Subject: Robotic lawn mower for private gardens

Hello,

We sell garden tools to homeowners and want a battery robotic lawn mower that works alone inside a buried boundary wire, on lawns of up to 1,000 m². We plan 40,000 a year. It is a middle-priced product, so cost matters, but it must last many seasons outdoors in sun, wet grass and fertiliser.

It should cut about 220 mm wide, at any height from 20 to 60 mm, set by hand without tools. It must climb a 35% slope and pass a 600 mm gap between beds. Our shelter takes a machine up to 700 mm long and 280 mm high. One person carries it, so keep it under 11 kg.

Use 18 V, as in the rest of our range, averaging 25 W while mowing, with 1.1 hours of mowing on a charge. It must dock in our existing station, which supplies 28 V at up to 1.3 A. Its two sprung contacts press from both sides on faces 102 mm apart, which taper 10° each toward the front, 186 to 199 mm above the ground. It also talks to our 868 MHz gateway.

Safety follows EN 50636-2-107. Anyone must be able to stop it with one push from above, and it may restart only by a deliberate act at its controls. The blades must stand within 2 seconds of a stop or a lift. It must notice when it bumps into something. Splash protection is IPX4. Owners change blades and battery themselves, without opening the electronics.

We have our own moulding and assembly halls, a toolroom and board assembly, and regular suppliers for castings, sheet metal, turned and milled parts, rubber, springs, fasteners, motors and surface treatment.

Please send us a proposal.

Regards,
Product management, garden division

# The design

Heights are from the ground; x runs from mid-length, with the nose toward −x.

**What the lawn asks for**

1. **Climbing.** I allow 9.8 kg, or 96 N. A 35% slope takes 96 × 0.33 = 32 N, and I assume 14 N of rolling drag in grass. On two wheels of 108 mm radius that is 46 / 2 × 0.108 = 2.5 N m each.
2. **Energy.** 25 W for 1.1 h is 27.5 Wh. Five 18650 cells hold 18 V × 2.1 Ah = 37.8 Wh, which leaves 27% for the way home and ageing. Ten cells would double the battery's space and weight for run time nobody asked for.
3. **Rough handling.** The worst load is the whole weight set down on one wheel, doubled for the knock: 192 N.

**A sealed hull under a loose shell**

4. **Layers.** One shell could be both housing and bumper, but a shell that moves can't easily be sealed, and a fixed one can't move to report a bump. So a lower and an upper chassis form a sealed hull, and a separate body floats over it as bumper and blade guard.
5. **Float.** The body snaps onto three posts, 42 mm from pivot to ball. They tilt about 9°, which gives 42 × sin 9° = 6.6 mm sideways, until the body meets the height dial across a gap of about 6.8 mm. Rubber boots stand them upright again. The front post also slides up 10 mm. Magnets over Hall sensors report both movements.
6. **Hull.** Both halves are ASA, which stands sunlight, with 3.5 mm walls. A 4 mm foam cord in a 2.8 mm groove is squeezed by 30%, and 14 screws close the rim.

**Up the bank on two wheels**

7. **Drives.** Each rear wheel has a 12 W brushless motor and a 169:1 planetary gearbox in line, rated 2.5 N m with 4.5 N m peak. Each pair is 92 mm long, so two fit across the hull. A worm gear at about 50% efficiency would need 17 W for the 8.7 W that the climb takes from each wheel at 0.38 m/s.
8. **Wheel bearings.** The tyre's middle lies 19 mm outside the outer bearing's. 192 N × 19 mm on an 8 mm shaft gives 73 MPa, against a yield of about 345 for annealed 420 steel. That bearing carries 192 × 37 / 18 = 395 N, against a static rating of about 900 N for a 698.
9. **Wheel hub.** The shaft's flats would press on a plastic wheel with over 70 MPa at peak torque. A sintered steel hexagon, 17 mm across flats, brings this down to about 6 MPa.
10. **Casters.** One caster on the centreline would have to stand so far ahead of the blades that its tyre swings out past the skirt, and it would leave a three-point stance on side slopes. Two casters, 268 mm apart, clear the swinging blades by about 7 mm. One bent 8 mm steel rod is both swivel and axle. Its longest lever is 34 mm: 192 × 34 / 50 = 130 MPa, against a yield of 235.

**Cutting with little weight**

11. **Blades.** A rigid bar passes every stone's blow to the motor shaft. Three 0.6 mm blades swing on a disc and fold back instead. At 2,300 rpm each 2.4 g blade pulls with about 13 N.
12. **Braking.** A mechanical brake would wear and need an actuator. I short the motor's windings. With an estimated 5.6e-4 kg m² turning, and 2.1 ohm in windings and driver, the time constant is 5.6e-4 × 2.1 / 0.06² = 0.33 s, so the disc stands after about 1.5 s. This is why the disc is only 2 mm thick over its outer half. Copper about 90 K warmer would stretch the stop to 2 s, so the windings' highest temperature must be worked out.
13. **Height.** A motor for the height would add a drive and its wiring to a setting that is rarely changed. A knob turns a drum whose ramp moves the cutter carriage 40 mm in 300°. Two springs hold the carriage up against it. They can turn the drum back with 0.2 N m, so a leaf spring in 36 teeth holds it, in steps of 1.3 mm.
14. **Carriage.** A glass-filled nylon cup slides on two 6 mm pins, 120 mm apart. One runs in a round sleeve, the other in a slot, so that swelling can't bind it. A rubber bellows closes the hull round the cup.

**Stopping, docking and wiring**

15. **Stop button.** It trips its sensor at 5° and frees the control hatch at 8°. An electronic latch then holds all three drives shorted until the start key is pressed and the hatch shut.
16. **Docking.** Plated bronze strips on the nose lie at the station's contact height and taper. The charger gives 1.33 A at 20.7 V, so at about 90% efficiency it takes 1.1 A from 28 V.
17. **Cables.** The main board stands across the rear with its motor plugs along the top. The cutter's cable has slack for 40 mm. The charging leads have slack for the body's float and end in a sealed plug below. The radio board hangs under the upper chassis' plastic roof, which lets its signal through.

**How 40,000 a year are made**

- Large shells, covers and controls: injection-moulded ASA; the lid over the knob is smoked PC. Slides form the side openings.
- Carriage, guide, disc and drive housings: moulded PA6-GF30. Drum and post pivots: acetal, for sliding.
- Drive wheels: moulded PP-GF30, with TPE tyres moulded over them; their hubs are sintered, for which your list names no supplier yet. Caster wheels: two moulded PA6 halves with a TPE ring.
- Bellows, boots, gaiters and post sockets: pressed EPDM.
- Springs: wound or stamped from stainless steel. Circuit boards: FR4, from your board assembly.
- Blades and charging strips: stamped. Blade screws and post rods: cold headed.
- Wheel shafts and disc hub: turned, then milled or drilled. Caster rods: bent and grooved.
- Bought: motors, gearboxes, bearings, seals, battery, display, keypad, switches, plugs and standard fasteners.

**Assembly and service**

1. Fit casters, vent, switch and sockets to the lower chassis, then the wheel drives.
2. Press in the guide pins; add springs, carriage, guide with drum, and bellows.
3. Fit the loop and main boards. Build up the upper chassis with posts, controls and its own boards.
4. Lay the cord, close the hull, and fit knob, battery and wheels.
5. Fit hub and disc, press the body onto its posts, and plug in the charging leads from below.

The owner reaches blades and battery from below; the battery has its own bay with a gasket, so the electronics stay covered.

**Against the brief**

- 1,000 m²: to be tested. 0.38 m/s × 0.22 m covers about 300 m² an hour, before overlap.
- Boundary wire: coils planned on the loop and main boards, to be tested.
- Cutting width: met, 219.7 mm over the blade tips.
- Cutting height: met at the disc's centre, 20 to 60 mm, without tools; at the lowest setting the disc's tilt shifts the tips by about 1.5 mm.
- 35% slope: to be tested. At the assumed drag it takes the drives' full rating of 2.5 N m, with only the 4.5 N m peak in reserve; grip on wet grass is open too. The drive wheels' share of the weight, and the grip it calls for, must be worked out; more drag would need stronger gearmotors.
- 600 mm gap: it fits, at 511 mm wide; steering through it to be tested.
- Shelter: met, about 629 mm long and 249 mm high.
- Under 11 kg: met; the pieces weigh 8.7 kg without cables, and I allow 9.8 kg.
- 18 V: met, five cells in series at 3.6 V. 25 W average: to be tested.
- 1.1 h: met by calculation if the 25 W holds.
- Station: met on position (102 mm apart, 186 to 199 mm high), taper (10° each) and current (1.1 of 1.3 A). Gateway: 868 MHz radio fitted, range to be tested.
- One-push stop and deliberate restart: button and latch provided, to be tested.
- Blades standing within 2 s: 1.5 s calculated with cold windings for a stop or a lifted nose, to be tested hot; not met for a lifted tail.
- Bump sensing: fitted, to be tested.
- EN 50636-2-107: not met while a lifted tail is sensed late and the guard against a child's hand is missing; the rest of it to be tested. IPX4 and outdoor life: to be tested.
- Blade and battery change: met; one screw holds each blade and four the battery hatch, and the hull stays shut.
- 40,000 a year: the processes suit it. Price: not costed; I must do this before release, and need your target for it.

Weak spots, all of them still open:

- The rear posts only tilt, so a lifted tail is left to the tilt sensor, which must let a 35% slope pass and so trips late. They must slide and report a lift like the front one, and the carrying grip, which lifts the hull and not the body, needs its own sensor. Once the posts slide, one rear corner lifted by 10 mm presses the opposite front corner down by about 6.7 mm, but there the top cover's hook stands only 3 mm above the caster's spindle, so that room must be found first.
- Ahead of the blades and beside them, the skirt ends 57 mm above the ground. With the body at rest, the blades lie at least 124 mm inside it, but the foot probe must confirm that this is enough. A child's hand fits under it, so guard ribs that keep it out must hang from the skirt there; they will drag in tall grass, and even in a lawn mown to 60 mm, so a trial must show that the floating body doesn't report this as a bump. They can't simply be stiff either: when the casters reach the foot of a 35% bank, the ground under the nose, 129 mm ahead, is already 129 × 0.35 = 45 mm high, which leaves 12 mm below the skirt. How long the ribs are, and how they give way there and still keep a hand out, must be worked out.
- The springs tilt the disc by an estimated 0.8° at the lowest setting, about 1.5 mm at the tips. The stronger arm must reduce this; how much remains has to be calculated.
- The disc turns at 38 Hz. I estimate the carriage's sway at 26 and 32 Hz, but a cup dry from the mould comes close to 38; the first one must be measured.
- Under the drives' full push on the disc, the carriage arm reaches an estimated 90 MPa, against about 100. A broken arm would tip the running disc, so the arm must be made 1.8 times as strong, for a twofold margin over a steady push, and tried against a root struck at full driving speed. If it grows as much stiffer, it sways at about 35 and 43 Hz, on both sides of the disc's 38, so the disc's speed must then be set clear of the sway that is measured.

The model below still lacks the lift sensing at the tail, the guard ribs and the stronger arm. I won't release it until all three are in.

design.py (build123d, millimetres) builds the pieces and their assembly, and ends with product, the parts list, where each made piece names the folder of its shop programs. Its other words: bodies: what moves as one, the first standing still; joins: how the copies of a body hold; joints: a tree, each at 0 in the pose drawn; stops: copies that meet at the end of a range; loops: pins that close a linkage; couples: gears, screws, belts and cables; followers: pushed along until they touch; rolls: how it runs on the floor; springs: their two ends; cables: drawn only; order: each copy with the way it comes from, and how far; show: about six seconds of the product at work; along: threaded on before the wire is fixed; slings: cloth or cord fast to two bodies; bends: pressed aside as the other moves; yearly: how many are made in a year; spec: the ratings, loads, sizes and flows of such a product; drives: what moves each axis; tools: tool points with their payload; unit: two parts of one bought reducer or screw. Part 1 of 4:

FILE: design.py
"""Robotic lawn mower, 630 x 510 x 250, 220 cutting width. The nose points to -x, its left side is -y."""

import functools
import math
from bisect import bisect
from itertools import accumulate, pairwise

from build123d import *


# ---- Moulding practice
WALL = 3.5  # body and chassis
PLATE = 3  # flanges
THIN = 2.5  # small housings
RIB = 2
DRAFT = 1
RIB_DRAFT = 0.6
SHUT_DRAFT = 3  # edges along which the mould's halves shut on each other
CORNER, SMALL_CORNER, RIB_CORNER = 1.8, 1.2, 0.6  # inside radii: half of WALL, half of THIN, and at a rib's root
LEAD_IN = 0.5  # chamfer at the mouth of a pin's hole
# Thread-forming screws: pilot hole, clearance hole, boss
PILOT, CLEAR, BOSS = 3.3, 4.6, 8.6  # 4.2 mm
SMALL_PILOT, SMALL_CLEAR, SMALL_BOSS = 2.3, 3.2, 6.4  # 2.9 mm
PCB = 1.6
SCREW_SEAL, SCREW_SEAL_SEAT = (3, 1.5), (6.6, 1.15)  # O-ring round a screw that passes the sealed wall, and its counterbore
FACE_GROOVE = (2.1, 1.15)  # width and depth, for O-rings of 1.5 cord

# ---- Body, top cover and oval
# The crown is the top cover's outer face: heights at each x, for these y, with a hump over each wheel
CROWN_Y = (0, 60, 120, 180, 230, 280)
CROWN = {
    -340: (103, 101, 97, 90, 78, 57),
    -280: (152, 150, 148, 134, 117, 93),
    -240: (184, 183, 174, 154, 135, 111),
    -200: (214, 209, 195, 172, 150, 125),
    -160: (231, 227, 212, 189, 164, 138),
    -100: (240, 237, 227, 207, 182, 156),
    -20: (245, 243, 236, 221, 199, 173),
    60: (247, 246, 242, 229, 209, 184),
    150: (249, 248, 244, 232, 215, 195),
    220: (247, 246, 242, 230, 215, 199),
    280: (237, 236, 231, 222, 210, 195),
    340: (218, 217, 215, 209, 199, 185),
}
HUMP_X, HUMP_HALF, HUMP_RISE, HUMP_Y = 118, 106, 24, (140, 245)
DIP_X, DIP_HALF, DIP_WIDE, DIP = -232, 38, 110, 13  # the valley round the nose
DECK_DROP, DECK_WALL = 4.5, 3.7  # the body's deck under the crown
DECK_CORNER = 1.5  # inside radius round what hangs from the deck
COVER_WALL, COVER_ROUND = 3, 2
# Round the right half of the body, from the front: belt line (x, y), shoulder (x, y, z), deck edge (x, y)
SKIRT = [
    ((-316, 0), (-308, 0, 110), (-280, 0)),
    ((-313, 56), (-305, 55, 110), (-276, 52)),
    ((-300, 122), (-292, 119, 113), (-263, 107)),
    ((-268, 187), (-261, 181, 120), (-230, 155)),
    ((-216, 231), (-212, 225, 131), (-186, 193)),
    ((-145, 251), (-144, 246, 142), (-132, 220)),
    ((-69, 254), (-69, 251, 152), (-65, 237)),
    ((0, 254), (0, 252, 161), (0, 243)),
    ((35, 254), (35, 252, 170), (35, 244)),
    ((72, 254), (72, 251, 192), (72, 243)),
    ((111, 253), (111, 250, 206), (110, 241)),
    ((152, 249), (152, 246, 208), (150, 236)),
    ((197, 241), (196, 238, 200), (192, 226)),
    ((239, 226), (237, 223, 197), (230, 212)),
    ((272, 193), (269, 191, 203), (262, 183)),
    ((298, 134), (295, 133, 211), (288, 129)),
    ((310, 67), (307, 66, 214), (299, 64)),
    ((314, 0), (311, 0, 215), (303, 0)),
]
BELT_Z, BELT_LEDGE, SHOULDER_ROUND = 86, 0.8, 6  # the band under the belt line stands proud
HEM = [(-340, 57, 0), (92, 57, 70), (228, 179, 90), (340, 208, 0)]  # the skirt's lower edge from the side: x, z, radius
# Round the nose's top: x, y, and the height of its foot, where its sides blend into the deck
NOSE = [(-301, 0, 112), (-301, 16, 112), (-299.5, 27, 114), (-294, 32.5, 122), (-280, 36, 140), (-258, 40, 158), (-236, 36, 171), (-219, 21, 180), (-213, 0, 182)]
NOSE_TOP, NOSE_ROUND, NOSE_BLEND = 201, 2.5, 9
NOSE_LEAN = (1.4, 9)  # degrees: its front, its sides and rear
STRIP_AT, STRIP_TURN = (-268, 51, 186), 10  # outer face of the right charging strip
STRIP_LONG, STRIP_HIGH, STRIP_LIP, STRIP_T, STRIP_R = 64, 13, 8, 0.8, 2.4
STRIP_TAB, STRIP_TAB_WIDE, STRIP_NECK, STRIP_SCREWS = 30, 28, 6, ((-7, -23), (7, -23))
TERMINAL_T, TERMINAL_ARM, TERMINAL_LONG = 0.6, 6.5, 11
COVER_NOTCH = [(-204, 0), (-205, 30), (-211, 60), (-224, 90), (-252, 123)]
COVER_EDGE = [(-252, 123), (-225, 158), (-181, 195), (-127, 220), (-63, 236), (0, 243), (70, 243), (147, 235), (227, 211), (261, 182), (287, 128), (298, 64), (302, 0)]
OVAL = [(-182, 0), (-177, 35), (-158, 70), (-115, 104), (-36, 127), (53, 136), (148, 134), (222, 109), (254, 68), (266, 30), (268, 0)]
OVAL_RISE, OVAL_WALL, OVAL_LIP = 1, 3.4, 6
DIMPLE_ROWS, DIMPLE_COLUMNS, DIMPLE_D, DIMPLE_DEEP = (4, 8.5, 13, 17.5), 116, 2.8, 0.5
WELL = [(-12.5, 98, 6), (241, 108, 102)]  # the opening for the console: x, y, corner radius
WELL_Z = 215
LID_X, LID_LONG, LID_HALF = -20, 126, 83  # half an ellipse
LID_RISE, LID_HINGE, LID_PIN, LID_OPEN = 0.5, (-31, 235), 4, 95
LID_EAR, LID_STOP_Y = (78.4, 82.4), 35
RECESS_Z = 220
GATE_PAD, GATE_PAD_Z = (187, 102), 241.9  # under the oval
# Snap hooks of the right half: x, y, height of the pocket that each one catches in
COVER_HOOKS = [(-215, 138, 165), (-125, 196, 172), (-10, 216, 186), (125, 216, 225), (215, 194, 212), (268, 140, 215)]
OVAL_HOOKS = [(-110, 91, 221), (20, 119, 230), (140, 122, 234), (228, 80, 233)]
HOOK_WIDE, HOOK_T, HOOK_BARB = 10, 2.4, 0.7

# ---- Chassis
TUB = [(-228, 52, 12), (-190, 88, 20), (80, 138, 60), (222, 138, 12), (250, 110, 12)]  # outer wall at the rim: x, y, corner radius
RIM_Z, FLOOR_Z, FRONT_FLOOR_Z, RAMP_X = 150, 58, 96, (42, 84)
FLANGE, CORD_D, GROOVE_WIDE, GROOVE_DEEP = 6, 4, 4.2, 2.8
RIM_SCREWS = [(x, s * y) for x, y in ((-238.5, 30), (-165, 103.5), (-60, 123), (40, 141.5), (88, 148.5), (190, 148.5), (260.5, 70)) for s in (1, -1)]
APRON = [(222, 144, 0), (279, 144, 36)]
APRON_TOP, GRIP_Z, GRIP_WIDE, GRIP_HIGH = 170, 134, 124, 19
BAY_X, BAY_LONG, BAY_WIDE, BAY_TOP, BAY_CORNER = 177, 70, 112, 80.5, 2.2  # battery bay, open below
BAY_SCREWS = [(BAY_X + a * 44, b * 45) for a in (1, -1) for b in (1, -1)]
BAY_LID = (104, 132, 8)
BAY_RIB_DEEP, BAY_RIB_X, BAY_RIBS_Y, BAY_SEAT = 8, 34.5, (37, 53), 2  # under the hatch: ribs, and the screws' raised seats between them
PACK, PACK_Y, BAY_HOLE, BAY_HOLE_D = (69.5, 93, 19.5), -9.4, (BAY_X, 46.5), 12  # five 18650 cells side by side
PACK_PAD, PACK_PAD_X = (10, 70, 6), 20  # two foam strips, squeezed by 1.75, take up the pack's scatter of 0.7
GASKET_T, GASKET_GAP, GASKET_HOLE, GASKET_WINDOW = 2, 1.25, 7.4, (BAY_LONG + 1, BAY_WIDE + 1, 1)
VENT, VENT_D, VENT_TOP = (106, 0), 20, 68
SWITCH_AT, USB_AT, CHARGE_AT, PORT_D = (180, -90), (180, 90), (-192, -60), 16  # in the floor, reached from below
SHOULDER_Z, ROOF_Z, ROOF_ROUND = 166, 208, 2.8  # upper chassis
SPINE = [(-142, 42, 14), (-108, 82, 20), (-25, 104, 30), (140, 104, 60), (235, 62, 55)]
DIAL_D, DIAL_Z = 88, 222
TOWER, TOWER_Z = [(38, 68, 8), (156, 68, 8)], 226
SCREEN_X, SCREEN, DISPLAY_ROWS, KEYPAD_TAIL = 74, (32, 64), 35, 132
LEAD_D, LEAD_PITCH = 2, 3  # the two charging leads

# ---- Boards
MAIN_X, MAIN_Z, MAIN_SIZE, MAIN_STEP = 234, 66, (160, 94), (8, 20)  # stands across the rear, its upper corners stepped
CLIP_Y = 93
CLIP_Z = MAIN_Z + MAIN_SIZE[1] - MAIN_STEP[1]
LOOP_AT, LOOP_SIZE, LOOP_HOLES = (-205, 0, 110), (26, 88), [(0, 39), (0, -39)]
PANEL_AT, PANEL_SIZE, PANEL_HOLES = (97, 0, 211.6), (102, 116), [(a * 46, b * 53) for a in (1, -1) for b in (1, -1)]
RADIO_AT, RADIO_SIZE, RADIO_HOLES = (2, -50, 198), (36, 54), [(0, 22), (0, -22)]
HALL_SPAN, HALL_WIDE, HALL_HOLES, HALL_Z = (-22, 30), 16, [(17, 0), (-17, 0)], 122
# Plugs on each board: name of the piece, x, y and turn on the board
MAIN_PLUGS = {
    "left motor": ("Motor plug", 27, 86, 0), "cutter": ("Motor plug", 0, 86, 0), "right motor": ("Motor plug", -27, 86, 0),
    "panel": ("Ribbon plug", 58, 86, 0), "battery": ("Power plug", -58, 86, 0), "charge": ("Power plug", 68, 40, 90),
    "switch": ("Power plug", 68, 62, 90), "loop": ("Sensor plug", -68, 62, 90), "usb": ("USB plug", -68, 47, 90),
}
PANEL_PLUGS = {
    "main": ("Ribbon plug", 42, 25, 90), "left post": ("Sensor plug", 22, 51, 0), "right post": ("Sensor plug", 22, -51, 0),
    "front post": ("Sensor plug", -44, -28, 90), "stop": ("Sensor plug", 44, -24, 90), "radio": ("Ribbon plug", -42, 25, 90),
}
KEYPAD_PLUG = ("Keypad socket", 33, 0, 90)  # on the open face of the panel board, its mouth toward the rear edge
LOOP_PLUG, RADIO_PLUG, HALL_PLUG = ("Sensor plug", 8, 12, 90), ("Ribbon plug", 12.5, 0, 90), ("Sensor plug", 26, 0, 90)
PLUGS = {"Motor plug": (15.7, 7.4, 17.6), "Power plug": (9.7, 7.4, 17.6), "Sensor plug": (9.9, 4.5, 8), "USB plug": (11.9, 4.5, 8), "Ribbon plug": (18, 7, 9), "Keypad socket": (16.2, 5.3, 1.9)}

# ---- Console
CONSOLE = [(16, 79, 14), (232, 88, 80)]
CONSOLE_Z, CONSOLE_LEAN, SEAM_X = 240, 14, 172.5
BOSS_X, BOSS_R, BOSS_Z, DOME_Z = 154, 70.5, 245, 248.5
DISH_X, DISH_D, DISH_DEEP = 121, 45, 0.7  # the round recess in the hatch's dome
HATCH_MAGNET, HATCH_MAGNET_Z = (DISH_X, 0), 228  # over the panel board's Hall switch
HINGE_X, HINGE_Z, TONGUE, KNUCKLE, HATCH_OPEN = 8, 220, 46, (47, 62), 90
PIN_D, HINGE_PIN, HINGE_HEAD, STOP_PIN = 3, 30, (5.2, 1.2), 32
HINGE_PIN_Y = KNUCKLE[0] + 4  # where the pin's head stops
HATCH_EAR_Y = 23.5  # the inner ears; each spring lies between one of them and an outer ear
HATCH_COIL_Y, HATCH_COIL_R, HATCH_WIRE, HATCH_TURNS, HATCH_LEG, HATCH_PRELOAD = 27, 2.75, 1, 13, 14.25, 25
PAD_X, PAD_R, PAD_Z, DOME_R = 188, 63.4, 247.5, 64
STOP_X, STOP_Z, STOP_TRAVEL = 172, 226, 11  # the stop button's pivot
STOP_SPRING, STOP_MAGNET, STOP_SENSOR, STOP_BOARD_Z = (203, 0), (200, 24), (198, 24), 202
STOP_LEG_D, MAGNET, BUTTON_CORNER = 13.6, (10, 5), 1
BEZEL_SCREWS, BEZEL_SEAT_Z = [(182, 52), (182, -52)], 229
CATCH_X, CATCH_Z, CATCH_BITE = 167.7, 236.8, 1.6  # the bar lets go at 8 degrees, with 0.6 of its travel to spare

# ---- Body posts: one in front, two behind
POSTS = [(-175, 0, 90), (212, -110, 180), (212, 110, 180)]  # x, y, turn
POST_LONG, POST_TILT, POST_LIFT = 42, 9, 10
ROD_D, HEAD_D, PIVOT_D, PIVOT_UP, PIVOT_DOWN, ROD_TAIL = 5, 9, 13, 20, 7.5, 27
PIVOT_FLAT = 5.9  # from the ball's centre: the gate's stump stands on it, clear of the seat
HEAD_Z = SHOULDER_Z + POST_LONG
SOCKET_D, RETAINER_D = 14, 23
SLIDE_PLAY = 0.2  # of the rods and the guide pins in their drilled sleeves
POST_SEAL, KNURL_D, KNURL_LONG, HOLDER_FLOOR = (16, 1.5), 4.6, 9, 1.5

# ---- Drive wheels
AXLE_X, AXLE_Z = 136, 108
WHEEL_Y, WHEEL_WIDE = 174, 32  # inner face
RIM_R, TREAD_R, LUGS = 99, 103.5, 24
WEB_Z, HUB_AF, HUB_SPIGOT, HUB_SEAT = (6, 10), 17, 12, (21, 24)  # from the inner face
CAP_R, CAP_Z, SLOTS, SLOT_R, SLOT_WIDE, SLOT_TURN = 94.5, (31, 41), 5, (40, 86), 15, 40
DRIVE_Y, DRIVE_SCREW, SPIGOT_D = 150, 24, 47  # flange of the drive housing
GEARBOX_D, GEARBOX_LONG, GEARBOX_PCD, GEAR_RATIO = 42, 40, 35, 169
MOTOR_D, MOTOR_LONG = 38, 52
SHAFT_D, SHAFT_AF, SHAFT_ENDS = 8, 6.5, (-10, 58)  # from the flange
BEARING_D, BEARING_WIDE, DRIVE_BEARINGS = 19, 6, (0, 18)  # 698
COLLAR_D, SHAFT_SEAL, SEAL_GAP = 12, (20, 4), 0.5  # the shaft's collar runs in a lip seal 12 x 20 x 4

# ---- Casters
CASTER_X, CASTER_Y, CASTER_R, TRAIL = -210, 134, 45, 22
CASTER_HALF, CASTER_RIM_R, CASTER_SCREW_R, CASTER_WASHER = 16.5, 38, 24, (8.4, 16, 1.6)
CASTER_END_PLAY = 1  # between the washers: the nylon hub swells in wet grass
CASTER_SEAL_Z, CASTER_BEARINGS = 108, (115, RIM_Z - BEARING_WIDE)
CASTER_GROOVE, CASTER_CLIP = (7.6, 0.9), (11, 0.8)  # diameter and width, for a circlip DIN 471 8 x 0.8
CASTER_CLIP_Z = CASTER_BEARINGS[0] - CASTER_CLIP[1]
CASTER_ROD, CASTER_BEND = [(0, 0, 155), (0, 0, 98), (8, 31, 84), (TRAIL, 31, CASTER_R), (TRAIL, -23, CASTER_R)], 10

# ---- Cutter and its height; drawn at the middle height
CUT_X, CUT_Z, CUT_TRAVEL, KNOB_SWING = -82, 40, 40, 300
CUP_REACH = CUT_TRAVEL / 2 + 0.6  # the knob meets its stops before the motor cup does
DISC_R, BLADE_R, DISC_Z, DISC_SCREW_R = 95, 84, 42, 14
DISC_T, DISC_RIM = 2, 6  # thin outside its hub, so that it stops quickly
INSERT_D, INSERT_LONG, INSERT_FLANGE = 5.6, 7, (8, 1)  # its hole; the knurl is 6.3 across
BLADE, BLADE_TIP, BLADE_HOLE, BLADE_BEVEL = (35, 18, 0.6), 25.5, 5.8, 20
SHOULDER_D, SHOULDER_HIGH, BLADE_HEAD = 5.5, 1.2, (10, 2.4)
HUB_Z, HUB_D, HUB_SET_Z = (50.5, 53, 58, 65), (14, 38, 18), 61.5  # pilot, flange, boss
CUP_D, CUP_Z, ARM_Z, DOME_TOP, SPRING_DOME_D = 58, 67, 136, 165.5, 27.6
CUTTER_D, CUTTER_LONG, CUTTER_PCD, CUTTER_SEAL = 48, 48, 36, (42, 1.5)
DOME_FLOOR_Z, DOME_FLOOR_D = 112, 144  # the tub's raised floor over the bellows
GUIDE_Y, GUIDE_PIN, PIN_SEAT, GUIDE_Z, PLATE_Z = 60, (6, 85), 5, 127.5, 196.5
GUIDE_SLOT = 7.8  # the left pin stands in slots: the pins' spacing may differ from the cup's and the guide's by 0.9
# The cup's right arm alone keeps the disc level: it is a tray whose sides rise from the cup's rim to the spring dome
TRAY_SIDE, TRAY_Y, TRAY_HALF, TRAY_HIGH = 2.2, 8, (28, 13), (5, 18)  # wall; where it starts; half widths and heights there and at the pin
GUIDE = [(-52, 36, 6), (-16, 72, 12), (16, 72, 12), (52, 36, 6)]
WINDOW_Z, NOTCH_Z = PLATE_Z - 6, 178  # tops of the guide's side windows and of its cable notch
GUIDE_SCREWS = [(a * 59, b * 24) for a in (1, -1) for b in (1, -1)]
RING_R, RING_SCREW_R, RING_SCREW_COUNT, RING_T, RING_DEEP = (51.2, 69), 61.5, 6, 4.5, 10
CAM_R, FOLLOWER_Z, FOLLOWER_R = 34.5, 165, 3
DRUM_R, DRUM_Z, DRUM_T, TEETH, TOOTH = 43, 193.5, 3.4, 36, 1.5
DETENT_R, DETENT_SCREW, DETENT_T, DETENT_WIDE, DETENT_BEND, DETENT_HOLE = 39.5, -28, 0.6, 7, 2.4, 3
STUB_D, STUB_FLAT, STUB_Z, DRUM_CLIP = 13, 5, (223, 232), (16.46, 22, 1.2, 2)
KNOB_D, KNOB_Z = 38, (222.6, 235)
# Coil springs: wire, outer diameter, active coils, free and fitted length
HEIGHT_SPRING = (1.2, 20, 13, 112, DOME_TOP - THIN - DOME_FLOOR_Z - WALL)
LIFT_SPRING = (0.8, 12.6, 6, 27, 19.5)
BUTTON_SPRING = (0.7, 9, 13, 47, PAD_Z - 2.2 - ROOF_Z)


# ---------------------------------------------------------------- Sketch and solid helpers


def tan(degrees):
    return math.tan(math.radians(degrees))


def polar(r, degrees, x=0, y=0):
    return x + r * math.cos(math.radians(degrees)), y + r * math.sin(math.radians(degrees))


def around(count, start=0):
    return [start + 360 * k / count for k in range(count)]


def both(half):
    """The whole outline from its right half, given from front to rear; counter-clockwise."""
    return [(p[0], -p[1], *p[2:]) for p in half] + [p for p in reversed(half) if p[1]]


def oblong(long, wide, r, x=0, y=0):
    return [(x + a * long / 2, y + b * wide / 2, r) for a, b in ((-1, -1), (1, -1), (1, 1), (-1, 1))]


def rounded(points, radii, closed=True):
    """Straight lines through points, their corners rounded."""
    points, corners = [Vector(p) for p in points], []
    for k, (p, r) in enumerate(zip(points, radii)):
        if r <= 0 or not closed and k in (0, len(points) - 1):
            corners.append((p, None, p))
            continue
        a, b = (points[k - 1] - p).normalized(), (points[(k + 1) % len(points)] - p).normalized()
        half = math.acos(a.dot(b)) / 2
        corners.append((p + a * (r / math.tan(half)), p + (a + b).normalized() * (r / math.sin(half) - r), p + b * (r / math.tan(half))))
    edges = []
    for k, (start, middle, end) in enumerate(corners):
        if middle is not None:
            edges.append(Edge.make_three_point_arc(start, middle, end))
        if closed or k < len(corners) - 1:
            edges.append(Edge.make_line(end, corners[(k + 1) % len(corners)][0]))
    return Wire(edges)


def plan(corners, z=0, grow=0):
    """A level face from counter-clockwise corners (x, y, radius), offset outward by grow."""
    flat, points, radii = [Vector(c[0], c[1], z) for c in corners], [], []
    for k, p in enumerate(flat):
        a, b = (p - flat[k - 1]).normalized(), (flat[(k + 1) % len(flat)] - p).normalized()
        out = (a + b).cross(Vector(0, 0, 1)) / (1 + a.dot(b))
        r = corners[k][2] if len(corners[k]) > 2 else 0
        points.append(p + out * grow)
        radii.append(max(r + math.copysign(1, a.cross(b).Z) * grow, 0.3) if r else 0)
    return Face(rounded(points, radii))


def profile(*corners, y=0):
    """An upright face from corners (x or r, z, radius), to revolve or to extrude along y."""
    return Face(rounded([(c[0], y, c[1]) for c in corners], [c[2] if len(c) > 2 else 0 for c in corners]))


def across(corners, y0, y1):
    """A side profile drawn out from y0 to y1."""
    return Solid.extrude(profile(*corners, y=y0), (0, y1 - y0, 0))


def turned(*corners, at=(0, 0, 0)):
    return Solid.revolve(profile(*corners), 360, Axis.Z).moved(Location(Vector(at)))


def drafted(corners, z0, z1, draft=DRAFT, grow=0):
    """A prism that narrows from z0 toward z1."""
    faces = plan(corners, z0, grow), plan(corners, z1, grow - abs(z1 - z0) * tan(draft))
    return Solid.make_loft([f.outer_wire() for f in faces], ruled=True)


def peg(d, z0, z1, at=(0, 0), draft=RIB_DRAFT):
    """A boss, pin or hole of diameter d at z0 that narrows toward z1."""
    return turned((0, z0), (d / 2, z0), (d / 2 - abs(z1 - z0) * tan(draft), z1), (0, z1), at=at[:2])


def boss(d, root, tip, r, at=(0, 0), draft=RIB_DRAFT):
    """A peg that blends into the wall at root with radius r."""
    sunk, foot = root - math.copysign(1, tip - root), d / 2 + r + 0.1
    return turned((0, sunk), (foot, sunk), (foot, root), (d / 2, root, r), (d / 2 - abs(tip - root) * tan(draft), tip), (0, tip), at=at[:2])


def bore(d, z0, z1, at=(0, 0)):
    return peg(d, z0, z1, at, 0)


def bore_y(d, y0, y1, x, z):
    return Solid.make_cylinder(d / 2, abs(y1 - y0), Plane((x, min(y0, y1), z), z_dir=(0, 1, 0)))


def lead_in(d, z, way, at=(0, 0)):
    """The chamfer at a hole's mouth on z; the hole runs up (1) or down (-1) from there."""
    return turned((0, z), (d / 2 + LEAD_IN, z), (d / 2, z + way * LEAD_IN), (0, z + way * LEAD_IN), at=at)


def pin_hole(d, y0, y1, mouth, x, z):
    """A hole along y that widens into a lead-in at mouth, and stays wide up to y1."""
    r = d / 2
    return turned((0, y0), (r, y0), (r, mouth - LEAD_IN), (r + LEAD_IN, mouth), (r + LEAD_IN, y1), (0, y1)).rotate(Axis.X, -90).moved(Location((x, 0, z)))


def block(x0, x1, y0, y1, z0, z1):
    return Solid.make_box(abs(x1 - x0), abs(y1 - y0), abs(z1 - z0), Plane((min(x0, x1), min(y0, y1), min(z0, z1))))


def rib(a, b, root, tip, t=RIB):
    """A drafted rib from a to b in plan, t thick at its tip."""
    a, b = Vector(a), Vector(b)
    way = Location((a + b) / 2, (0, 0, math.degrees(math.atan2(b.Y - a.Y, b.X - a.X))))
    return drafted(oblong((b - a).length, t, 0), tip, root, -RIB_DRAFT).moved(way)


def web(a, b, root, tip, t=RIB):
    """A rib between two walls that blends into the floor at root."""
    a, b, half = Vector(a), Vector(b), t / 2 + abs(tip - root) * tan(RIB_DRAFT)
    foot, sunk = half + RIB_CORNER + 0.1, root - math.copysign(1, tip - root)
    side = [(t / 2, tip), (half, root, RIB_CORNER), (foot, root), (foot, sunk)]
    way = Location(a, (0, 0, math.degrees(math.atan2(b.Y - a.Y, b.X - a.X)) - 90))
    return across([*side, *((-x, *rest) for x, *rest in reversed(side))], 0, (b - a).length).moved(way)


def sector(r0, r1, z0, z1, middle, span):
    return Solid.revolve(profile((r0, z0), (r1, z0), (r1, z1), (r0, z1)), span, Axis.Z).rotate(Axis.Z, middle - span / 2)


def spun(shape, angles):
    return [shape.rotate(Axis.Z, a) for a in angles]


def pair(*shapes):
    """Features of the right half, and their mirror images."""
    return [*shapes, *(s.mirror(Plane.XZ) for s in shapes)]


def common(shape, *others):
    for other in others:
        shape = Compound(shape.intersect(other).solids())
    return shape


def level_faces(form, z):
    return form.faces().filter_by(Axis.Z).filter_by_position(Axis.Z, z - 0.01, z + 0.01)


def capped(form, z, r):
    """Rounds the rim of a form's level face at z."""
    return form.fillet(r, [edge for face in level_faces(form, z) for edge in face.outer_wire().edges()])


def footed(form, z, r):
    """Rounds the foot of all that stands on a form's level face at z."""
    return form.fillet(r, [edge for face in level_faces(form, z) for wire in face.inner_wires() for edge in wire.edges()])


def creases(form, least=25):
    """The edges at which two faces meet at an angle of at least so many degrees."""
    sides = {}
    for face in form.faces():
        for edge in face.edges():
            sides.setdefault(edge, []).append(face)
    return ShapeList(edge for edge, faces in sides.items() if faces[0].normal_at(edge @ 0.5).get_angle(faces[-1].normal_at(edge @ 0.5)) > least)


def blended(base, r, *features):
    """Adds features to a base, and rounds the seams between them."""
    form, old = base.fuse(*features).solid(), [edge for shape in (base, *features) for edge in shape.edges()]
    return form.fillet(r, [edge for edge in creases(form) if all(other.distance_to(edge @ 0.4) > 0.001 for other in old)])


def face_groove(seal, z0, z1):
    """For an O-ring that is squeezed between two faces."""
    return turned((seal[0] / 2, z0), (seal[0] / 2 + FACE_GROOVE[0], z0), (seal[0] / 2 + FACE_GROOVE[0], z1), (seal[0] / 2, z1))


def two_flats(d, af, z0, z1):
    return common(bore(d, z0, z1), block(-d, d, -af / 2, af / 2, z0, z1))


def hexagon(af, x=0, y=0):
    return [polar(af / math.sqrt(3), a, x, y) for a in around(6)]


def bent_strip(line, t, r, wide):
    """Strip of thickness t along a centre line (x, z) with inner bend radius r, centred on y = 0."""
    path = rounded([(x, 0, z) for x, z in line], [r + t / 2] * len(line), closed=False)
    section = Face.make_rect(wide, t, Plane(path @ 0, x_dir=(0, 1, 0), z_dir=path % 0))
    return Solid.sweep(section, path)


# ---------------------------------------------------------------- The sculpted surfaces


def through(knots, values, at):
    """The value of the natural cubic spline through a table."""
    n, h = len(knots), [b - a for a, b in pairwise(knots)]
    upper, right, bend = [0] * n, [0] * n, [0] * n
    for i in range(1, n - 1):
        pivot = 2 * (h[i - 1] + h[i]) - h[i - 1] * upper[i - 1]
        upper[i] = h[i] / pivot
        right[i] = (6 * ((values[i + 1] - values[i]) / h[i] - (values[i] - values[i - 1]) / h[i - 1]) - h[i - 1] * right[i - 1]) / pivot
    for i in range(n - 2, 0, -1):
        bend[i] = right[i] - upper[i] * bend[i + 1]
    i = min(max(bisect(knots, at) - 1, 0), n - 2)
    b = (at - knots[i]) / h[i]
    return (1 - b) * values[i] + b * values[i + 1] + (((1 - b) ** 3 - 1 + b) * bend[i] + (b**3 - b) * bend[i + 1]) * h[i] ** 2 / 6


def ease(t):
    t = min(max(t, 0), 1)
    return t * t * (3 - 2 * t)


def arch(x, y):
    """The crown without its humps."""
    ys = [-v for v in CROWN_Y[:0:-1]] + list(CROWN_Y)
    return through(list(CROWN), [through(ys, row[:0:-1] + row, y) for row in CROWN.values()], x)


def crown(x, y):
    """Height of the top cover."""
    along = max(1 - ((x - HUMP_X) / HUMP_HALF) ** 2, 0) ** 1.7
    return arch(x, y) + HUMP_RISE * along * ease((abs(y) - HUMP_Y[0]) / (HUMP_Y[1] - HUMP_Y[0]))


def deck(x, y):
    """Height of the body under the top cover and round the nose."""
    return crown(x, y) - DECK_DROP - DIP * ease(1 - abs(x - DIP_X) / DIP_HALF) * ease(1.3 - 1.3 * abs(y) / DIP_WIDE)


@functools.cache
def lofted_sky(height, xs, ys):
    """All that lies above a surface: a loft through its cross sections."""
    sections = []
    for x in xs:
        line = [Vector(x, y, height(x, y)) for y in ys]
        corners = [line[-1], Vector(x, ys[-1], height(x, 0) + 200), Vector(x, ys[0], height(x, 0) + 200), line[0]]
        sections.append(Wire([Edge.make_spline(line, parameters=list(range(len(ys)))), *(Edge.make_line(a, b) for a, b in pairwise(corners))]))
    return Solid.make_loft(sections)


def above(height, dz=0):
    return lofted_sky(height, range(-336, 337, 16), range(-280, 281, 28)).moved(Location((0, 0, dz)))


def above_middle(dz=0):
    """Above the gentle middle of the crown, where the oval and the smoked lid lie."""
    return lofted_sky(arch, range(-230, 331, 40), range(-188, 189, 47)).moved(Location((0, 0, dz)))


def hollowed(outer, room):
    """A shell from its outer form and its room, which stand on one plane."""
    bottoms = [min(s.faces().filter_by(GeomType.PLANE), key=lambda f: f.center().Z) for s in (outer, room)]
    walls = [f for s, bottom in zip((outer, room), bottoms) for f in s.faces() if not f.is_same(bottom)]
    return Solid(Shell([*walls, Face(bottoms[0].outer_wire(), [bottoms[1].outer_wire()])])).fix()


def normals(points):
    """Outward normals of a closed counter-clockwise outline."""
    flat = [Vector(p[0], p[1]) for p in points]
    return [((flat[(k + 1) % len(flat)] - p).normalized() + (p - flat[k - 1]).normalized()).normalized().cross(Vector(0, 0, 1)) for k, p in enumerate(flat)]


def loop(points, like):
    """A closed spline through points, paced like another outline so that a loft between them doesn't twist."""
    steps = [math.dist(a[:2], b[:2]) for a, b in pairwise([*like, like[0]])]
    return Wire([Edge.make_spline([Vector(p) for p in points], periodic=True, parameters=[0, *accumulate(steps)])])


def oval(grow=0, z=0):
    points = both(OVAL)
    return Face(loop([Vector(x, y, z) + n * grow for (x, y), n in zip(points, normals(points))], points))


def skirt(t):
    """The body's side, from below the hem to above the deck; t inside its outer face."""
    belt, shoulder, edge = (both([row[k] for row in SKIRT]) for k in range(3))
    rings = []
    for b, s, e, n in zip(belt, shoulder, edge, normals(belt)):
        inward = n * -t - Vector(0, 0, 0.35 * t)
        b, s, e = Vector(*b, BELT_Z), Vector(s), Vector(*e, deck(*e))
        low, high = s + (b - s).normalized() * SHOULDER_ROUND, s + (e - s).normalized() * SHOULDER_ROUND
        past = e + (e - s).normalized() * 10 + inward
        ledge = b + n * (BELT_LEDGE - t) - Vector(0, 0, BELT_LEDGE)
        rings.append([ledge + n * 56 * tan(DRAFT) - Vector(0, 0, 56), ledge, b - n * t, low + inward, (low + high) / 4 + s / 2 + inward, high + inward, past, Vector(past.X * 0.9, past.Y * 0.9, 270)])
    wires = [loop(ring, belt) for ring in zip(*rings)]
    bands = [Shell.make_loft(wires[:4], ruled=True), Shell.make_loft(wires[3:6]), Shell.make_loft(wires[5:], ruled=True)]
    return Solid(Shell([Face(wires[0]), Face(wires[-1]), *(f for band in bands for f in band.faces())])).fix()


def nose(t):
    """The tower for the charging strips, t inside its outer face. It ends under the deck."""
    points, rings = both(NOSE), []
    for share in (1.25, 1, 0.8, 0.6, 0.3, 0):
        ring = []
        for (x, y, foot), n in zip(points, normals(points)):
            high = NOSE_TOP - foot
            drop = t + share * (high - t)
            side = drop * tan(NOSE_LEAN[1]) + NOSE_BLEND * (drop / high) ** 5
            slope = tan(NOSE_LEAN[1]) + 5 * NOSE_BLEND * drop**4 / high**5
            ring.append((x + n.X * (drop * tan(NOSE_LEAN[n.X > 0]) - t), y + n.Y * (side - t * math.hypot(1, slope * n.Y)), NOSE_TOP - drop))
        rings.append(ring)
    wires = [loop(ring, points) for ring in ([(x, y, BELT_Z - 2) for x, y, _ in rings[0]], *rings)]
    bands = [Shell.make_loft(wires[:2], ruled=True), Shell.make_loft(wires[1:])]
    form = Solid(Shell([Face(wires[0]), Face(wires[-1]), *(f for band in bands for f in band.faces())])).fix()
    return form.fillet(CORNER if t else NOSE_ROUND, form.faces().sort_by(Axis.Z)[-1].edges())


def lid_outline(z, grow=0, rear=0):
    arc = Edge.make_ellipse(LID_LONG + grow, LID_HALF + grow, Plane((LID_X, 0, z)), 90, 270)
    corners = [arc @ 0, *(arc @ t + Vector(rear + grow, 0, 0) for t in (0, 1) if rear), arc @ 1]
    return Face(Wire([arc, *(Edge.make_line(a, b) for a, b in pairwise(corners))]))


def recess(grow, z0):
    """The hollow for the height knob, under the smoked lid."""
    return Solid.make_loft([lid_outline(z, 0.6 + grow + (z - RECESS_Z) * tan(DRAFT), 3.8).outer_wire() for z in (z0, 270)], ruled=True)


# ---------------------------------------------------------------- The floating body


def below_hem(rise=0):
    return across([*((x, z + rise, r) for x, z, r in HEM), (HEM[-1][0], -20), (HEM[0][0], -20)], -340, 340)


def body_hollows(grow):
    """What is sunk into the deck: console well, knob recess, hook pockets and post sockets; grow gives their walls."""
    pockets = [drafted(oblong(14, 10, 0, x, y), z - grow, 270, -2, grow) for x, y, z in COVER_HOOKS + OVAL_HOOKS]
    sockets = [peg(25 + 2 * grow, HEAD_Z + WALL / 2 - grow, 270, p, -2) for p in POSTS]
    well = drafted(both(WELL), WELL_Z if grow else WELL_Z - 20, 270, -DRAFT, 2.4 + grow)
    behind = drafted(oblong(400, 400, 0, WELL[0][0] + 0.6 + 200), 240 - 50, 240 + 50, -RIB_DRAFT, grow - 50 * tan(RIB_DRAFT))
    hollow = recess(grow, RECESS_Z - grow)
    return [common(well, behind), hollow if grow else capped(hollow, RECESS_Z, CORNER), *pair(*pockets), *sockets]


def body_form():
    return skirt(0).cut(above(deck)).fuse(nose(0))


def body_room(t):
    """The room under the body, t inside its outer face; what hangs from the deck blends into it."""
    room = skirt(t).cut(above(deck, -t * DECK_WALL / WALL)).fuse(nose(t)).cut(*body_hollows(t)).solid()
    ceiling = max(room.faces(), key=lambda face: len(face.inner_wires()))
    return room.fillet(DECK_CORNER, [edge for wire in ceiling.inner_wires() for edge in wire.edges()])


def strip_place(side):
    x, y, z = STRIP_AT
    return Location((x, side * y, z), (0, 0, STRIP_TURN if side > 0 else 180 - STRIP_TURN))


def strip_slot(reach):
    x, y, z = STRIP_AT
    return block(x - 15, x + 19, y - 17, reach, z - 0.15, z + STRIP_T + 0.25)


@functools.cache
def make_body():
    hinge_x, hinge_z = LID_HINGE
    stop = hinge_x + Vector(LID_X - hinge_x, 0, crown(LID_X, LID_STOP_Y) + LID_RISE - THIN - hinge_z).rotate(Axis.Y, LID_OPEN).X - 0.03
    screws = [(strip_place(s) * Location(p)).position for s in (1, -1) for p in STRIP_SCREWS]
    with BuildPart() as body:
        add(hollowed(body_form(), body_room(WALL)))
        add(below_hem(), mode=Mode.SUBTRACT)
        # Bearings of the smoked lid and bosses for the charging strips
        add(pair(drafted(oblong(11, 5, 1, hinge_x, LID_HALF + 4.5), hinge_z - 2.5, hinge_z + 1.6)))
        add([peg(SMALL_BOSS + 0.3, NOSE_TOP - 1, STRIP_AT[2] + STRIP_T, (p.X, p.Y)) for p in screws])
        add(drafted(oblong(5, 5, 0, *GATE_PAD), GATE_PAD_Z, deck(*GATE_PAD) - 1.5, -2))
        add(body_hollows(0), mode=Mode.SUBTRACT)
        add(pair(rib((stop - 13, LID_STOP_Y), (stop, LID_STOP_Y), RECESS_Z - 1, RECESS_Z + 6, 2.8)))  # the open lid rests on these
        slots = [block(x - 5.5, x + 5.5, y - 2.4, y + HOOK_T / 2 - HOOK_BARB + 0.05, z - WALL - 1, z + 1) for x, y, z in COVER_HOOKS + OVAL_HOOKS]
        cradle = across(oblong(LID_PIN + 0.3, 12, LID_PIN / 2 + 0.1, hinge_x, hinge_z + 6 - LID_PIN / 2 - 0.1), LID_HALF - 2, LID_HALF + 5.5)
        add(pair(*slots, cradle, strip_slot(70)), mode=Mode.SUBTRACT)
        holes = [bore(SOCKET_D, HEAD_Z - 3, HEAD_Z + 3, p) for p in POSTS] + [bore(SMALL_PILOT, STRIP_AT[2], NOSE_TOP - 3, (p.X, p.Y)) for p in screws]
        add([*holes, bore(DIAL_D + 14, RECESS_Z - WALL - 1, RECESS_Z + 1, (CUT_X, 0))], mode=Mode.SUBTRACT)
    return body.part


def snap_hook(x, y, z, top):
    """Hangs from a cover; its notch takes the floor of a pocket in the body."""
    inner, outer, catch = y - HOOK_T / 2, y + HOOK_T / 2, z - WALL - 0.1
    lean = (top - z) * tan(RIB_DRAFT)
    side = [(inner - lean, top), (inner + 0.1, catch - 3.5), (outer - 1.3, catch - 3.5), (outer, catch - 0.7), (outer, catch), (outer - HOOK_BARB, catch), (outer - HOOK_BARB, z), (outer, z), (outer + lean, top)]
    blade = across(side, -x - 10, -x + 10).rotate(Axis.Z, 90)
    return common(blade, drafted(oblong(HOOK_WIDE, 20, 0, x, y), catch - 4, top, -RIB_DRAFT))


def crown_plane(x, y, dz):
    """Touches the crown, raised by dz."""
    z = crown(x, y)
    return Plane((x, y, z + dz), z_dir=(z - crown(x + 1, y), z - crown(x, y + 1), 1))


def hooks(table, dz):
    """Hooks that end inside a cover's wall."""
    return pair(*(snap_hook(x, y, z, crown(x, y) + 6).split(crown_plane(x, y, dz), Keep.BOTTOM) for x, y, z in table))


def upper_face(plate):
    return plate.faces().sort_by(SortBy.AREA)[-2:].sort_by(Axis.Z)[-1]


def cover_outline(z):
    notch = Edge.make_spline([(x, -y, z) for x, y in COVER_NOTCH[:0:-1]] + [(x, y, z) for x, y in COVER_NOTCH])
    edge = Edge.make_spline([(x, y, z) for x, y in COVER_EDGE] + [(x, -y, z) for x, y in COVER_EDGE[-2::-1]])
    return Face(Wire([notch, edge]))


@functools.cache
def make_top_cover():
    with BuildPart() as cover:
        extrude(cover_outline(120), 140, dir=(0, 0, 1))
        add(above(crown), mode=Mode.SUBTRACT)
        extrude(oval(0.4, 110), 160, dir=(0, 0, 1), mode=Mode.SUBTRACT)
        add(above(crown, -COVER_WALL), mode=Mode.INTERSECT)
        add(hooks(COVER_HOOKS, -COVER_WALL / 2))
        fillet(upper_face(cover.part).outer_wire().edges(), COVER_ROUND)
    return cover.part


def dimple_balls():
    """Rows of round dimples over the oval's outer band."""
    line, r = oval(-DIMPLE_ROWS[1]).outer_wire(), (DIMPLE_D**2 / 4 + DIMPLE_DEEP**2) / (2 * DIMPLE_DEEP)
    ball, out = Solid.make_sphere(r).rotate(Axis.Y, -90).face(), []
    for k in range(DIMPLE_COLUMNS):
        t = (k + 0.5) / DIMPLE_COLUMNS
        for row in DIMPLE_ROWS:
            p = line @ t + (line % t).cross(Vector(0, 0, 1)) * (DIMPLE_ROWS[1] - row)
            face = crown_plane(p.X, p.Y, OVAL_RISE)
            out.append(ball.moved(Location(face.origin + face.z_dir * (r - DIMPLE_DEEP))))
    return out


def dimpled(plate):
    """Sinks the dimples into the plate's upper face."""
    top = upper_face(plate)
    faces = top.fuse(*dimple_balls()).faces()
    hollows = [f for f in faces.filter_by(GeomType.SPHERE) if f.area < 3 * DIMPLE_D**2]
    return Solid(Shell([*(f for f in plate.faces() if not f.is_same(top)), max(faces, key=lambda f: f.area), *hollows]))


def oval_chamfer():
    """Bevels the oval toward the console."""
    line = plan(both([(WELL[0][0] + 2, WELL[0][1], 14), WELL[1]])).outer_wire()
    points = [line @ (k / 72) for k in range(72)]
    flat = [(p.X, p.Y) for p in points]
    rings = []
    for grow, dz, z in ((-4, 0, 215), (-4, -3.7, None), (12, 3.2, None), (12, 0, 270)):
        spots = [p + n * grow for p, n in zip(points, normals(flat))]
        rings.append(loop([(p.X, p.Y, z or crown(p.X, p.Y) + dz) for p in spots], flat))
    return Solid.make_loft(rings, ruled=True)


@functools.cache
def make_oval():
    underside = OVAL_RISE - OVAL_WALL
    lip = common(drafted(both(WELL), 225, 255, -DRAFT, 1.8), block(WELL[0][0] + 1.2, 300, -200, 200, 0, 300), above_middle(-OVAL_LIP))
    with BuildPart() as ring:
        extrude(oval(0, 200), 60, dir=(0, 0, 1))
        add(above_middle(underside), mode=Mode.INTERSECT)
        add(lip)
        add(above_middle(OVAL_RISE), mode=Mode.SUBTRACT)
        add([drafted(both(WELL), 220, 265, -DRAFT, -0.4), recess(0, 200), block(LID_X - 1, 0, -LID_HALF - 1, LID_HALF + 1, 200, 270)], mode=Mode.SUBTRACT)
        add(oval_chamfer(), mode=Mode.SUBTRACT)
        add(hooks(OVAL_HOOKS, -1.2))
    return dimpled(ring.part)


@functools.cache
def make_smoked_lid():
    x, z = LID_HINGE
    ear = across([(x - 8, z + 9), (x - 3.5, z - 3.5, 3.4), (x + 3.5, z - 3.5, 3.4), (x + 8, z + 9)], *LID_EAR)
    foot = rib((CUT_X - 46, 28), (CUT_X - 41, 35), z + 8, RECESS_Z, 1.6)
    with BuildPart() as lid:
        extrude(lid_outline(220), 40, dir=(0, 0, 1))
        add(above_middle(LID_RISE - THIN), mode=Mode.INTERSECT)
        add(above_middle(LID_RISE), mode=Mode.SUBTRACT)
        with BuildSketch(Plane.XY.offset(220)), Locations((LID_X - LID_LONG - 16, 0)):
            Circle(24)  # finger notch
        extrude(amount=40, mode=Mode.SUBTRACT)
        add([part.cut(above_middle(-0.7)) for part in pair(ear, foot)])
        add(pair(bore_y(LID_PIN - 0.2, LID_HALF - 2, LID_HALF + 5, x, z), bore_y(LID_PIN + 1.4, LID_HALF - 2, LID_HALF + 0.2, x, z)))
    return lid.part


STRIP_LINE = [(-STRIP_TAB, STRIP_T / 2), (-STRIP_T / 2, STRIP_T / 2), (-STRIP_T / 2, STRIP_HIGH - STRIP_T / 2), (-STRIP_LIP, STRIP_HIGH - STRIP_T / 2)]


def make_charging_strip():
    """A channel along x that faces +y; its tab reaches into the nose."""
    with BuildPart() as strip:
        add(bent_strip(STRIP_LINE, STRIP_T, STRIP_R, STRIP_LONG).rotate(Axis.Z, 90))
        with BuildSketch(Plane.XY.offset(-1)):
            with Locations(*((s * (STRIP_TAB_WIDE / 2 + 20), -STRIP_NECK - 20) for s in (1, -1))):
                RectangleRounded(40, 40, 1)
            with Locations(*STRIP_SCREWS):
                Circle(SMALL_CLEAR / 2)
        extrude(amount=3, mode=Mode.SUBTRACT)
    return strip.part


# ---------------------------------------------------------------- Hatch and stop button


def dome(t):
    return turned((0, BOSS_Z - 1), (DOME_R + 1 - t, BOSS_Z - 1), (DOME_R - 3 - t, BOSS_Z + 2, 8), (20, DOME_Z, 400), (0, DOME_Z), at=(BOSS_X, 0, -t))


def console(t):
    """Hatch and stop bezel as one form, t inside its outer face."""
    (front, *rest), rear = CONSOLE[0], CONSOLE[1]
    levels = [(ROOF_Z - t, 0, 0), (CONSOLE_Z - 3, CONSOLE_LEAN, -1.5), (CONSOLE_Z - 0.8, CONSOLE_LEAN, -2.4), (CONSOLE_Z, CONSOLE_LEAN, -4.5)]
    if t:
        levels = [levels[0], (CONSOLE_Z - t, CONSOLE_LEAN + 0.45, -1.65)]
    shell = Solid.make_loft([plan(both([(front + lean, *rest), rear]), z, grow - t * 1.05).outer_wire() for z, lean, grow in levels], ruled=True)
    at = (BOSS_X, 0, -t)
    drum = turned((0, CONSOLE_Z - 2), (BOSS_R + 0.8 - t, CONSOLE_Z - 2), (BOSS_R - 2 - t, BOSS_Z, 1.5), (0, BOSS_Z), at=at)
    return (capped(shell, CONSOLE_Z - t, CORNER) if t else shell).fuse(drum, dome(t).cut(across([(SEAM_X - 5 - t, 230), (SEAM_X - 7 - t, 255), (300, 255), (300, 230)], -100, 100)))


def seam(side, gap=0.5):
    """All of the console that lies behind (1) or before (-1) the seam; the seam's faces have draft."""
    near = SEAM_X - side * gap
    return across([(near - side * 0.4, ROOF_Z - 5), (near + side * 0.4, 255), (SEAM_X + side * 200, 255), (SEAM_X + side * 200, ROOF_Z - 5)], -100, 100)


def tongue_sides():
    return drafted(oblong(80, 2 * TONGUE, 0, HINGE_X), ROOF_Z - 1, HINGE_Z + 7, SHUT_DRAFT, (HINGE_Z - ROOF_Z + 1) * tan(SHUT_DRAFT))


def hatch_pin_hole(y0):
    return pin_hole(PIN_D + 0.2, y0, TONGUE + 3, TONGUE - 0.1, HINGE_X, HINGE_Z)


def magnet_seat(z, at):
    return peg(MAGNET[0] + 0.3, z, z + MAGNET[1] + 0.2, at, DRAFT)

@functools.cache
def make_hatch():
    x, z = HINGE_X, HINGE_Z
    tongue = [(x - 11.3, z), (x - 3.6, z), (x - 3, z + 3.6, 2), (x + 17, z + 3.6), (x + 17, z + 6), (x - 5.4, z + 6, 2.5), (x - 7, z + 3.1), (x - 11.2, z + 2.9)]
    knuckle = [(x - 4.9, z + 1), (x - 4.6, z - 4.8, 4.5), (x + 4.6, z - 4.8, 4.5), (x + 9, z + 5), (x - 3, z + 5)]
    gusset = [(x + 3, z - 3.5), (x + 21, z - 1), (x + 28, CONSOLE_Z - 1.7), (x + 25.5, CONSOLE_Z - 1.7), (x + 18.3, z + 5), (x + 3, z + 5)]
    catch = [(CATCH_X - 7.4, DOME_Z - 1.5), (CATCH_X - 7.2, CATCH_Z - 1.5), (CATCH_X - 4.2, CATCH_Z - 6.5), (CATCH_X - 2.7, CATCH_Z - 6.5), (CATCH_X, CATCH_Z - 0.7), (CATCH_X, CATCH_Z), (CATCH_X - 4.7, CATCH_Z), (CATCH_X - 4.7, BOSS_Z - THIN), (CATCH_X - 3, BOSS_Z - THIN), (CATCH_X - 3, DOME_Z - 1.5)]
    coil, coil_y = HATCH_COIL_R + HATCH_WIRE / 2, HATCH_COIL_Y + HATCH_COIL_LONG / 2
    seat = [(x - 4.9, z + 4.5), (x - 4.7, z - 1.5), (x - coil - 0.5, z - 1.5), (x - coil, z - 0.5), (x - coil + 0.03, z + 3.62, coil - 0.2), (x + coil - 0.03, z + 3.62, coil - 0.2), (x + coil, z - 0.5), (x + coil + 0.5, z - 1.5), (x + 4.9, z - 1.5), (x + 5.1, z + 4.5)]
    with BuildPart() as hatch:
        add(console(0))
        add([console(THIN), seam(1), peg(DISH_D, BOSS_Z, DOME_Z + 1, (DISH_X, 0), -3).cut(dome(0).moved(Location((0, 0, -DISH_DEEP))))], mode=Mode.SUBTRACT)
        add(common(tongue_sides(), block(x - 15, x + 25, -50, 50, ROOF_Z - 1, z + 3.6)), mode=Mode.SUBTRACT)
        add(common(across(tongue, -50, 50), tongue_sides()))
        for y, t in ((TONGUE, 6.4), (HATCH_EAR_Y, THIN)):
            add(pair(common(across(knuckle, y - 4, y + 4), tongue_sides(), drafted(oblong(40, t, 0, x, y), z - 5, z + 6, -RIB_DRAFT))))
        for y in (TONGUE - 2.7, HATCH_EAR_Y):
            add(pair(common(across(gusset, y - 4, y + 4), drafted(oblong(80, 1.7, 0, x, y), z - 5, CONSOLE_Z, -RIB_DRAFT))))
        add(common(across(catch, -8, 8), drafted(oblong(30, 12, 0, CATCH_X), CATCH_Z - 7, DOME_Z, -DRAFT)))
        # Seats that hold the springs' coils in line with the ears, and the magnet's leg
        add(pair(common(across(seat, coil_y - 4, coil_y + 4), drafted(oblong(40, RIB, 0, x, coil_y), z - 2, z + 6, -RIB_DRAFT))))
        add(blended(hatch.part.solid(), SMALL_CORNER, peg(STOP_LEG_D, HATCH_MAGNET_Z, DOME_Z - 1.8, HATCH_MAGNET, -RIB_DRAFT)), mode=Mode.REPLACE)
        add([capped(peg(MAGNET[0] - 0.5, HATCH_MAGNET_Z, DOME_Z - PLATE, HATCH_MAGNET), DOME_Z - PLATE, SMALL_CORNER), magnet_seat(HATCH_MAGNET_Z, HATCH_MAGNET)], mode=Mode.SUBTRACT)
        add(pair(hatch_pin_hole(HATCH_EAR_Y - 3.5)), mode=Mode.SUBTRACT)
    return hatch.part


def pad_outline(z, grow=0, shift=0, least=0.4):
    """The stop button's face: a segment of the round boss."""
    r, front = PAD_R + grow, PAD_X - grow
    half = math.sqrt(r**2 - (front - BOSS_X - shift) ** 2)
    ends = (front, half, z), (front, -half, z)
    face = Face(Wire([Edge.make_line(*ends), Edge.make_three_point_arc(ends[1], (BOSS_X + shift + r, 0, z), ends[0])]))
    return face.fillet_2d(max(2.5 + grow, least), face.vertices())


def make_stop_bezel():
    with BuildPart() as bezel:
        add(console(0))
        add([console(THIN), seam(-1)], mode=Mode.SUBTRACT)
        extrude(pad_outline(BOSS_Z - THIN - 2, 1.3, 1.7), 8, dir=(0, 0, 1), mode=Mode.SUBTRACT)
        add([peg(BOSS, BOSS_Z - 1, BEZEL_SEAT_Z, p) for p in BEZEL_SCREWS])
        add([bore(SMALL_PILOT, BEZEL_SEAT_Z, BOSS_Z - THIN, p) for p in BEZEL_SCREWS], mode=Mode.SUBTRACT)
    return bezel.part


# Both legs meet the roof when the button is right down
STOP_LEG_Z = STOP_Z - (STOP_Z - ROOF_Z - (STOP_MAGNET[0] + STOP_LEG_D / 2 - STOP_X) * math.sin(math.radians(STOP_TRAVEL))) / math.cos(math.radians(STOP_TRAVEL))


def make_stop_button():
    x, z, top, skirt_z = STOP_X, STOP_Z, BOSS_Z - THIN, CONSOLE_Z - 1
    arm = [(x - 4.6, z - 4.4, 4), (x + 4.6, z - 4.4, 4), (PAD_X + 1.5, skirt_z - 3), (PAD_X + 1.7, top), (x + 8, top), (x + 2, CATCH_Z + 3.2), (x - 4.9, CATCH_Z + 3.2)]
    bar = [(CATCH_X - CATCH_BITE, CATCH_Z + 0.2), (x, CATCH_Z + 0.2), (x, CATCH_Z + 3.2), (CATCH_X, CATCH_Z + 3.2), (CATCH_X - CATCH_BITE, CATCH_Z + 0.8)]
    under = PAD_Z - 2.2
    room = Solid.make_loft([pad_outline(level, grow, least=SMALL_CORNER).outer_wire() for level, grow in ((skirt_z, -1.9), (under, -2.05))], ruled=True)
    with BuildPart() as button:
        loft([pad_outline(skirt_z), pad_outline(PAD_Z - 1.4, -0.15), pad_outline(PAD_Z - 0.4, -0.6), pad_outline(PAD_Z, -1.6)], ruled=True)
        add(capped(room, under, BUTTON_CORNER), mode=Mode.SUBTRACT)
        # Arms to the pivot, the bar that holds the hatch, the spring's peg and two legs, one with the magnet
        add(pair(common(across(arm, 8, 14), drafted(oblong(60, THIN, 0, x, 11), z - 5, top + 1, -RIB_DRAFT))))
        add(across(bar, -11, 11))
        add([peg(6.8, PAD_Z - 1, PAD_Z - 9, STOP_SPRING, DRAFT), *pair(boss(STOP_LEG_D + 2 * (under - STOP_LEG_Z) * tan(DRAFT), under, STOP_LEG_Z, BUTTON_CORNER, STOP_MAGNET, DRAFT))])
        add([peg(3.4, PAD_Z - 9, under, STOP_SPRING, DRAFT), *pair(capped(peg(MAGNET[0] - 0.5, STOP_LEG_Z, under, STOP_MAGNET, DRAFT), under, BUTTON_CORNER))], mode=Mode.SUBTRACT)
        add(magnet_seat(STOP_LEG_Z, STOP_MAGNET), mode=Mode.SUBTRACT)
        add(bore_y(PIN_D + 0.2, -15, 15, x, z), mode=Mode.SUBTRACT)
    return button.part


HATCH_COIL_LONG = (HATCH_TURNS + 0.375) * 1.05 * HATCH_WIRE


def make_hatch_spring():
    """A torsion spring about y."""
    r, wire, long = HATCH_COIL_R, HATCH_WIRE, HATCH_COIL_LONG
    down = Vector(1, 0, -1).normalized()
    with BuildPart() as spring:
        add(turned(*oblong(wire, long + wire, wire * 0.49, r, long / 2)).rotate(Axis.X, -90))
        add(Solid.make_cylinder(wire * 0.48, HATCH_LEG, Plane((0, 0, r), z_dir=(1, 0, 0))))
        add(Solid.make_cylinder(wire * 0.48, HATCH_LEG, Plane(Vector(down.Z * r, long, down.Z * r), z_dir=down)))
    return spring.part


# ---------------------------------------------------------------- Chassis


def tub(t, top=RIM_Z):
    """The lower chassis, t inside its outer face."""
    form = drafted(both(TUB), top, FLOOR_Z + t, DRAFT, (top - RIM_Z) * tan(DRAFT) - t)
    front = across([(-300, 40), (RAMP_X[1] + 0.4 * t + 18, 40), (RAMP_X[1] + 0.4 * t - 1, FLOOR_Z + t + 1), (RAMP_X[0] + 0.4 * t, FRONT_FLOOR_Z + t, 12 + t), (-300, FRONT_FLOOR_Z + t)], -160, 160)
    edge = across([(108 - 1.4 * t, FLOOR_Z - 10), (148, FLOOR_Z - 10), (148, FLOOR_Z + 30 + 1.4 * t)], -300, 0).rotate(Axis.Z, 90)
    dome = peg(DOME_FLOOR_D + 2 * t + 1, FRONT_FLOOR_Z - 5, DOME_FLOOR_Z + t, (CUT_X, 0), 2)
    bay = drafted(oblong(BAY_LONG, BAY_WIDE, BAY_CORNER, BAY_X), BAY_TOP + t, FLOOR_Z - 5, -DRAFT, t)
    form, bend = form.cut(front, *pair(edge)).solid(), CORNER + WALL - t
    form = form.fillet(bend, creases(form).filter_by_position(Axis.Z, FLOOR_Z - 1, FRONT_FLOOR_Z + t + 1))
    form = footed(form.cut(capped(dome, DOME_FLOOR_Z + t, CORNER + t), capped(bay, BAY_TOP + t, CORNER + t)).solid(), FRONT_FLOOR_Z + t, bend)
    return footed(form, FLOOR_Z + t, bend) if t else form  # outside, the bay's mouth stays square for its gasket


def flanged_tub():
    flange = Solid.make_loft([plan(both(TUB), RIM_Z - drop, grow).outer_wire() for drop, grow in ((6.5, -0.6), (5.2, FLANGE - 0.1), (0, FLANGE))], ruled=True)
    form = tub(0).fuse(flange).solid()
    return form.fillet(CORNER, creases(form).filter_by_position(Axis.Z, RIM_Z - 6.5, RIM_Z - 6))


def rim_band(inner, outer, z0, z1):
    return Solid.extrude(Face(plan(both(TUB), z0, outer).outer_wire(), [plan(both(TUB), z0, inner).outer_wire()]), (0, 0, z1 - z0))


def toward_wall(x, y, gap):
    """The point on the way from a rim screw to the tub, gap outside the wall."""
    wall = plan(both(TUB), 0, gap).outer_wire().closest_points(Vertex(x, y, 0))[0]
    return wall.X, wall.Y


def side_peg(d, y0, y1, x, z, draft=RIB_DRAFT):
    """A peg along y that narrows from y0 toward y1."""
    return peg(d, y0, y1, (0, 0), draft).rotate(Axis.X, -90).moved(Location((x, 0, z)))


DRIVE_SCREWS = [(a * DRIVE_SCREW, b * DRIVE_SCREW) for a in (1, -1) for b in (1, -1)]
PAD_ROOT = TUB[3][1] - 2.2  # inside the tub's side wall


def drive_pad():
    """Screw bosses for the right drive housing, and their webs to its collar."""
    wall = PAD_ROOT
    webs = [rib(polar(26, a), polar(30.5, a), wall, DRIVE_Y - 1).rotate(Axis.X, -90).moved(Location((AXLE_X, 0, AXLE_Z))) for a in around(4, 45)]
    return [*webs, *(side_peg(BOSS + 0.3, wall, DRIVE_Y, AXLE_X + x, AXLE_Z + z) for x, z in DRIVE_SCREWS)]


def drive_bores():
    holes = [bore_y(PILOT, DRIVE_Y - 11.5, DRIVE_Y, AXLE_X + x, AXLE_Z + z) for x, z in DRIVE_SCREWS]
    return [side_peg(SPIGOT_D + 0.6, DRIVE_Y, DRIVE_Y - 18, AXLE_X, AXLE_Z), bore_y(SPIGOT_D + 3.2, DRIVE_Y - 2.7, DRIVE_Y, AXLE_X, AXLE_Z), *holes]


def outrigger():
    """Carries the right caster: a plate at the rim, ribs under it and the bearing tube."""
    at, root = (CASTER_X, CASTER_Y), RIM_Z - WALL
    plate = [(-226, 58), (-192, 90), (-112, 104), (CASTER_X + 6, CASTER_Y + 19, 16), (CASTER_X - 16, CASTER_Y + 12, 14)]
    ends = [(-215, 64), (-186, 87.5), (-120, 99.8)]
    ribs = [web(Vector(at) + (Vector(p) - Vector(at)).normalized() * 11, p, root, RIM_Z - 26, 2.2) for p in ends]
    return [drafted(plate, RIM_Z, RIM_Z - WALL, 2), *ribs, boss(26, root, CASTER_SEAL_Z, SMALL_CORNER, at)]
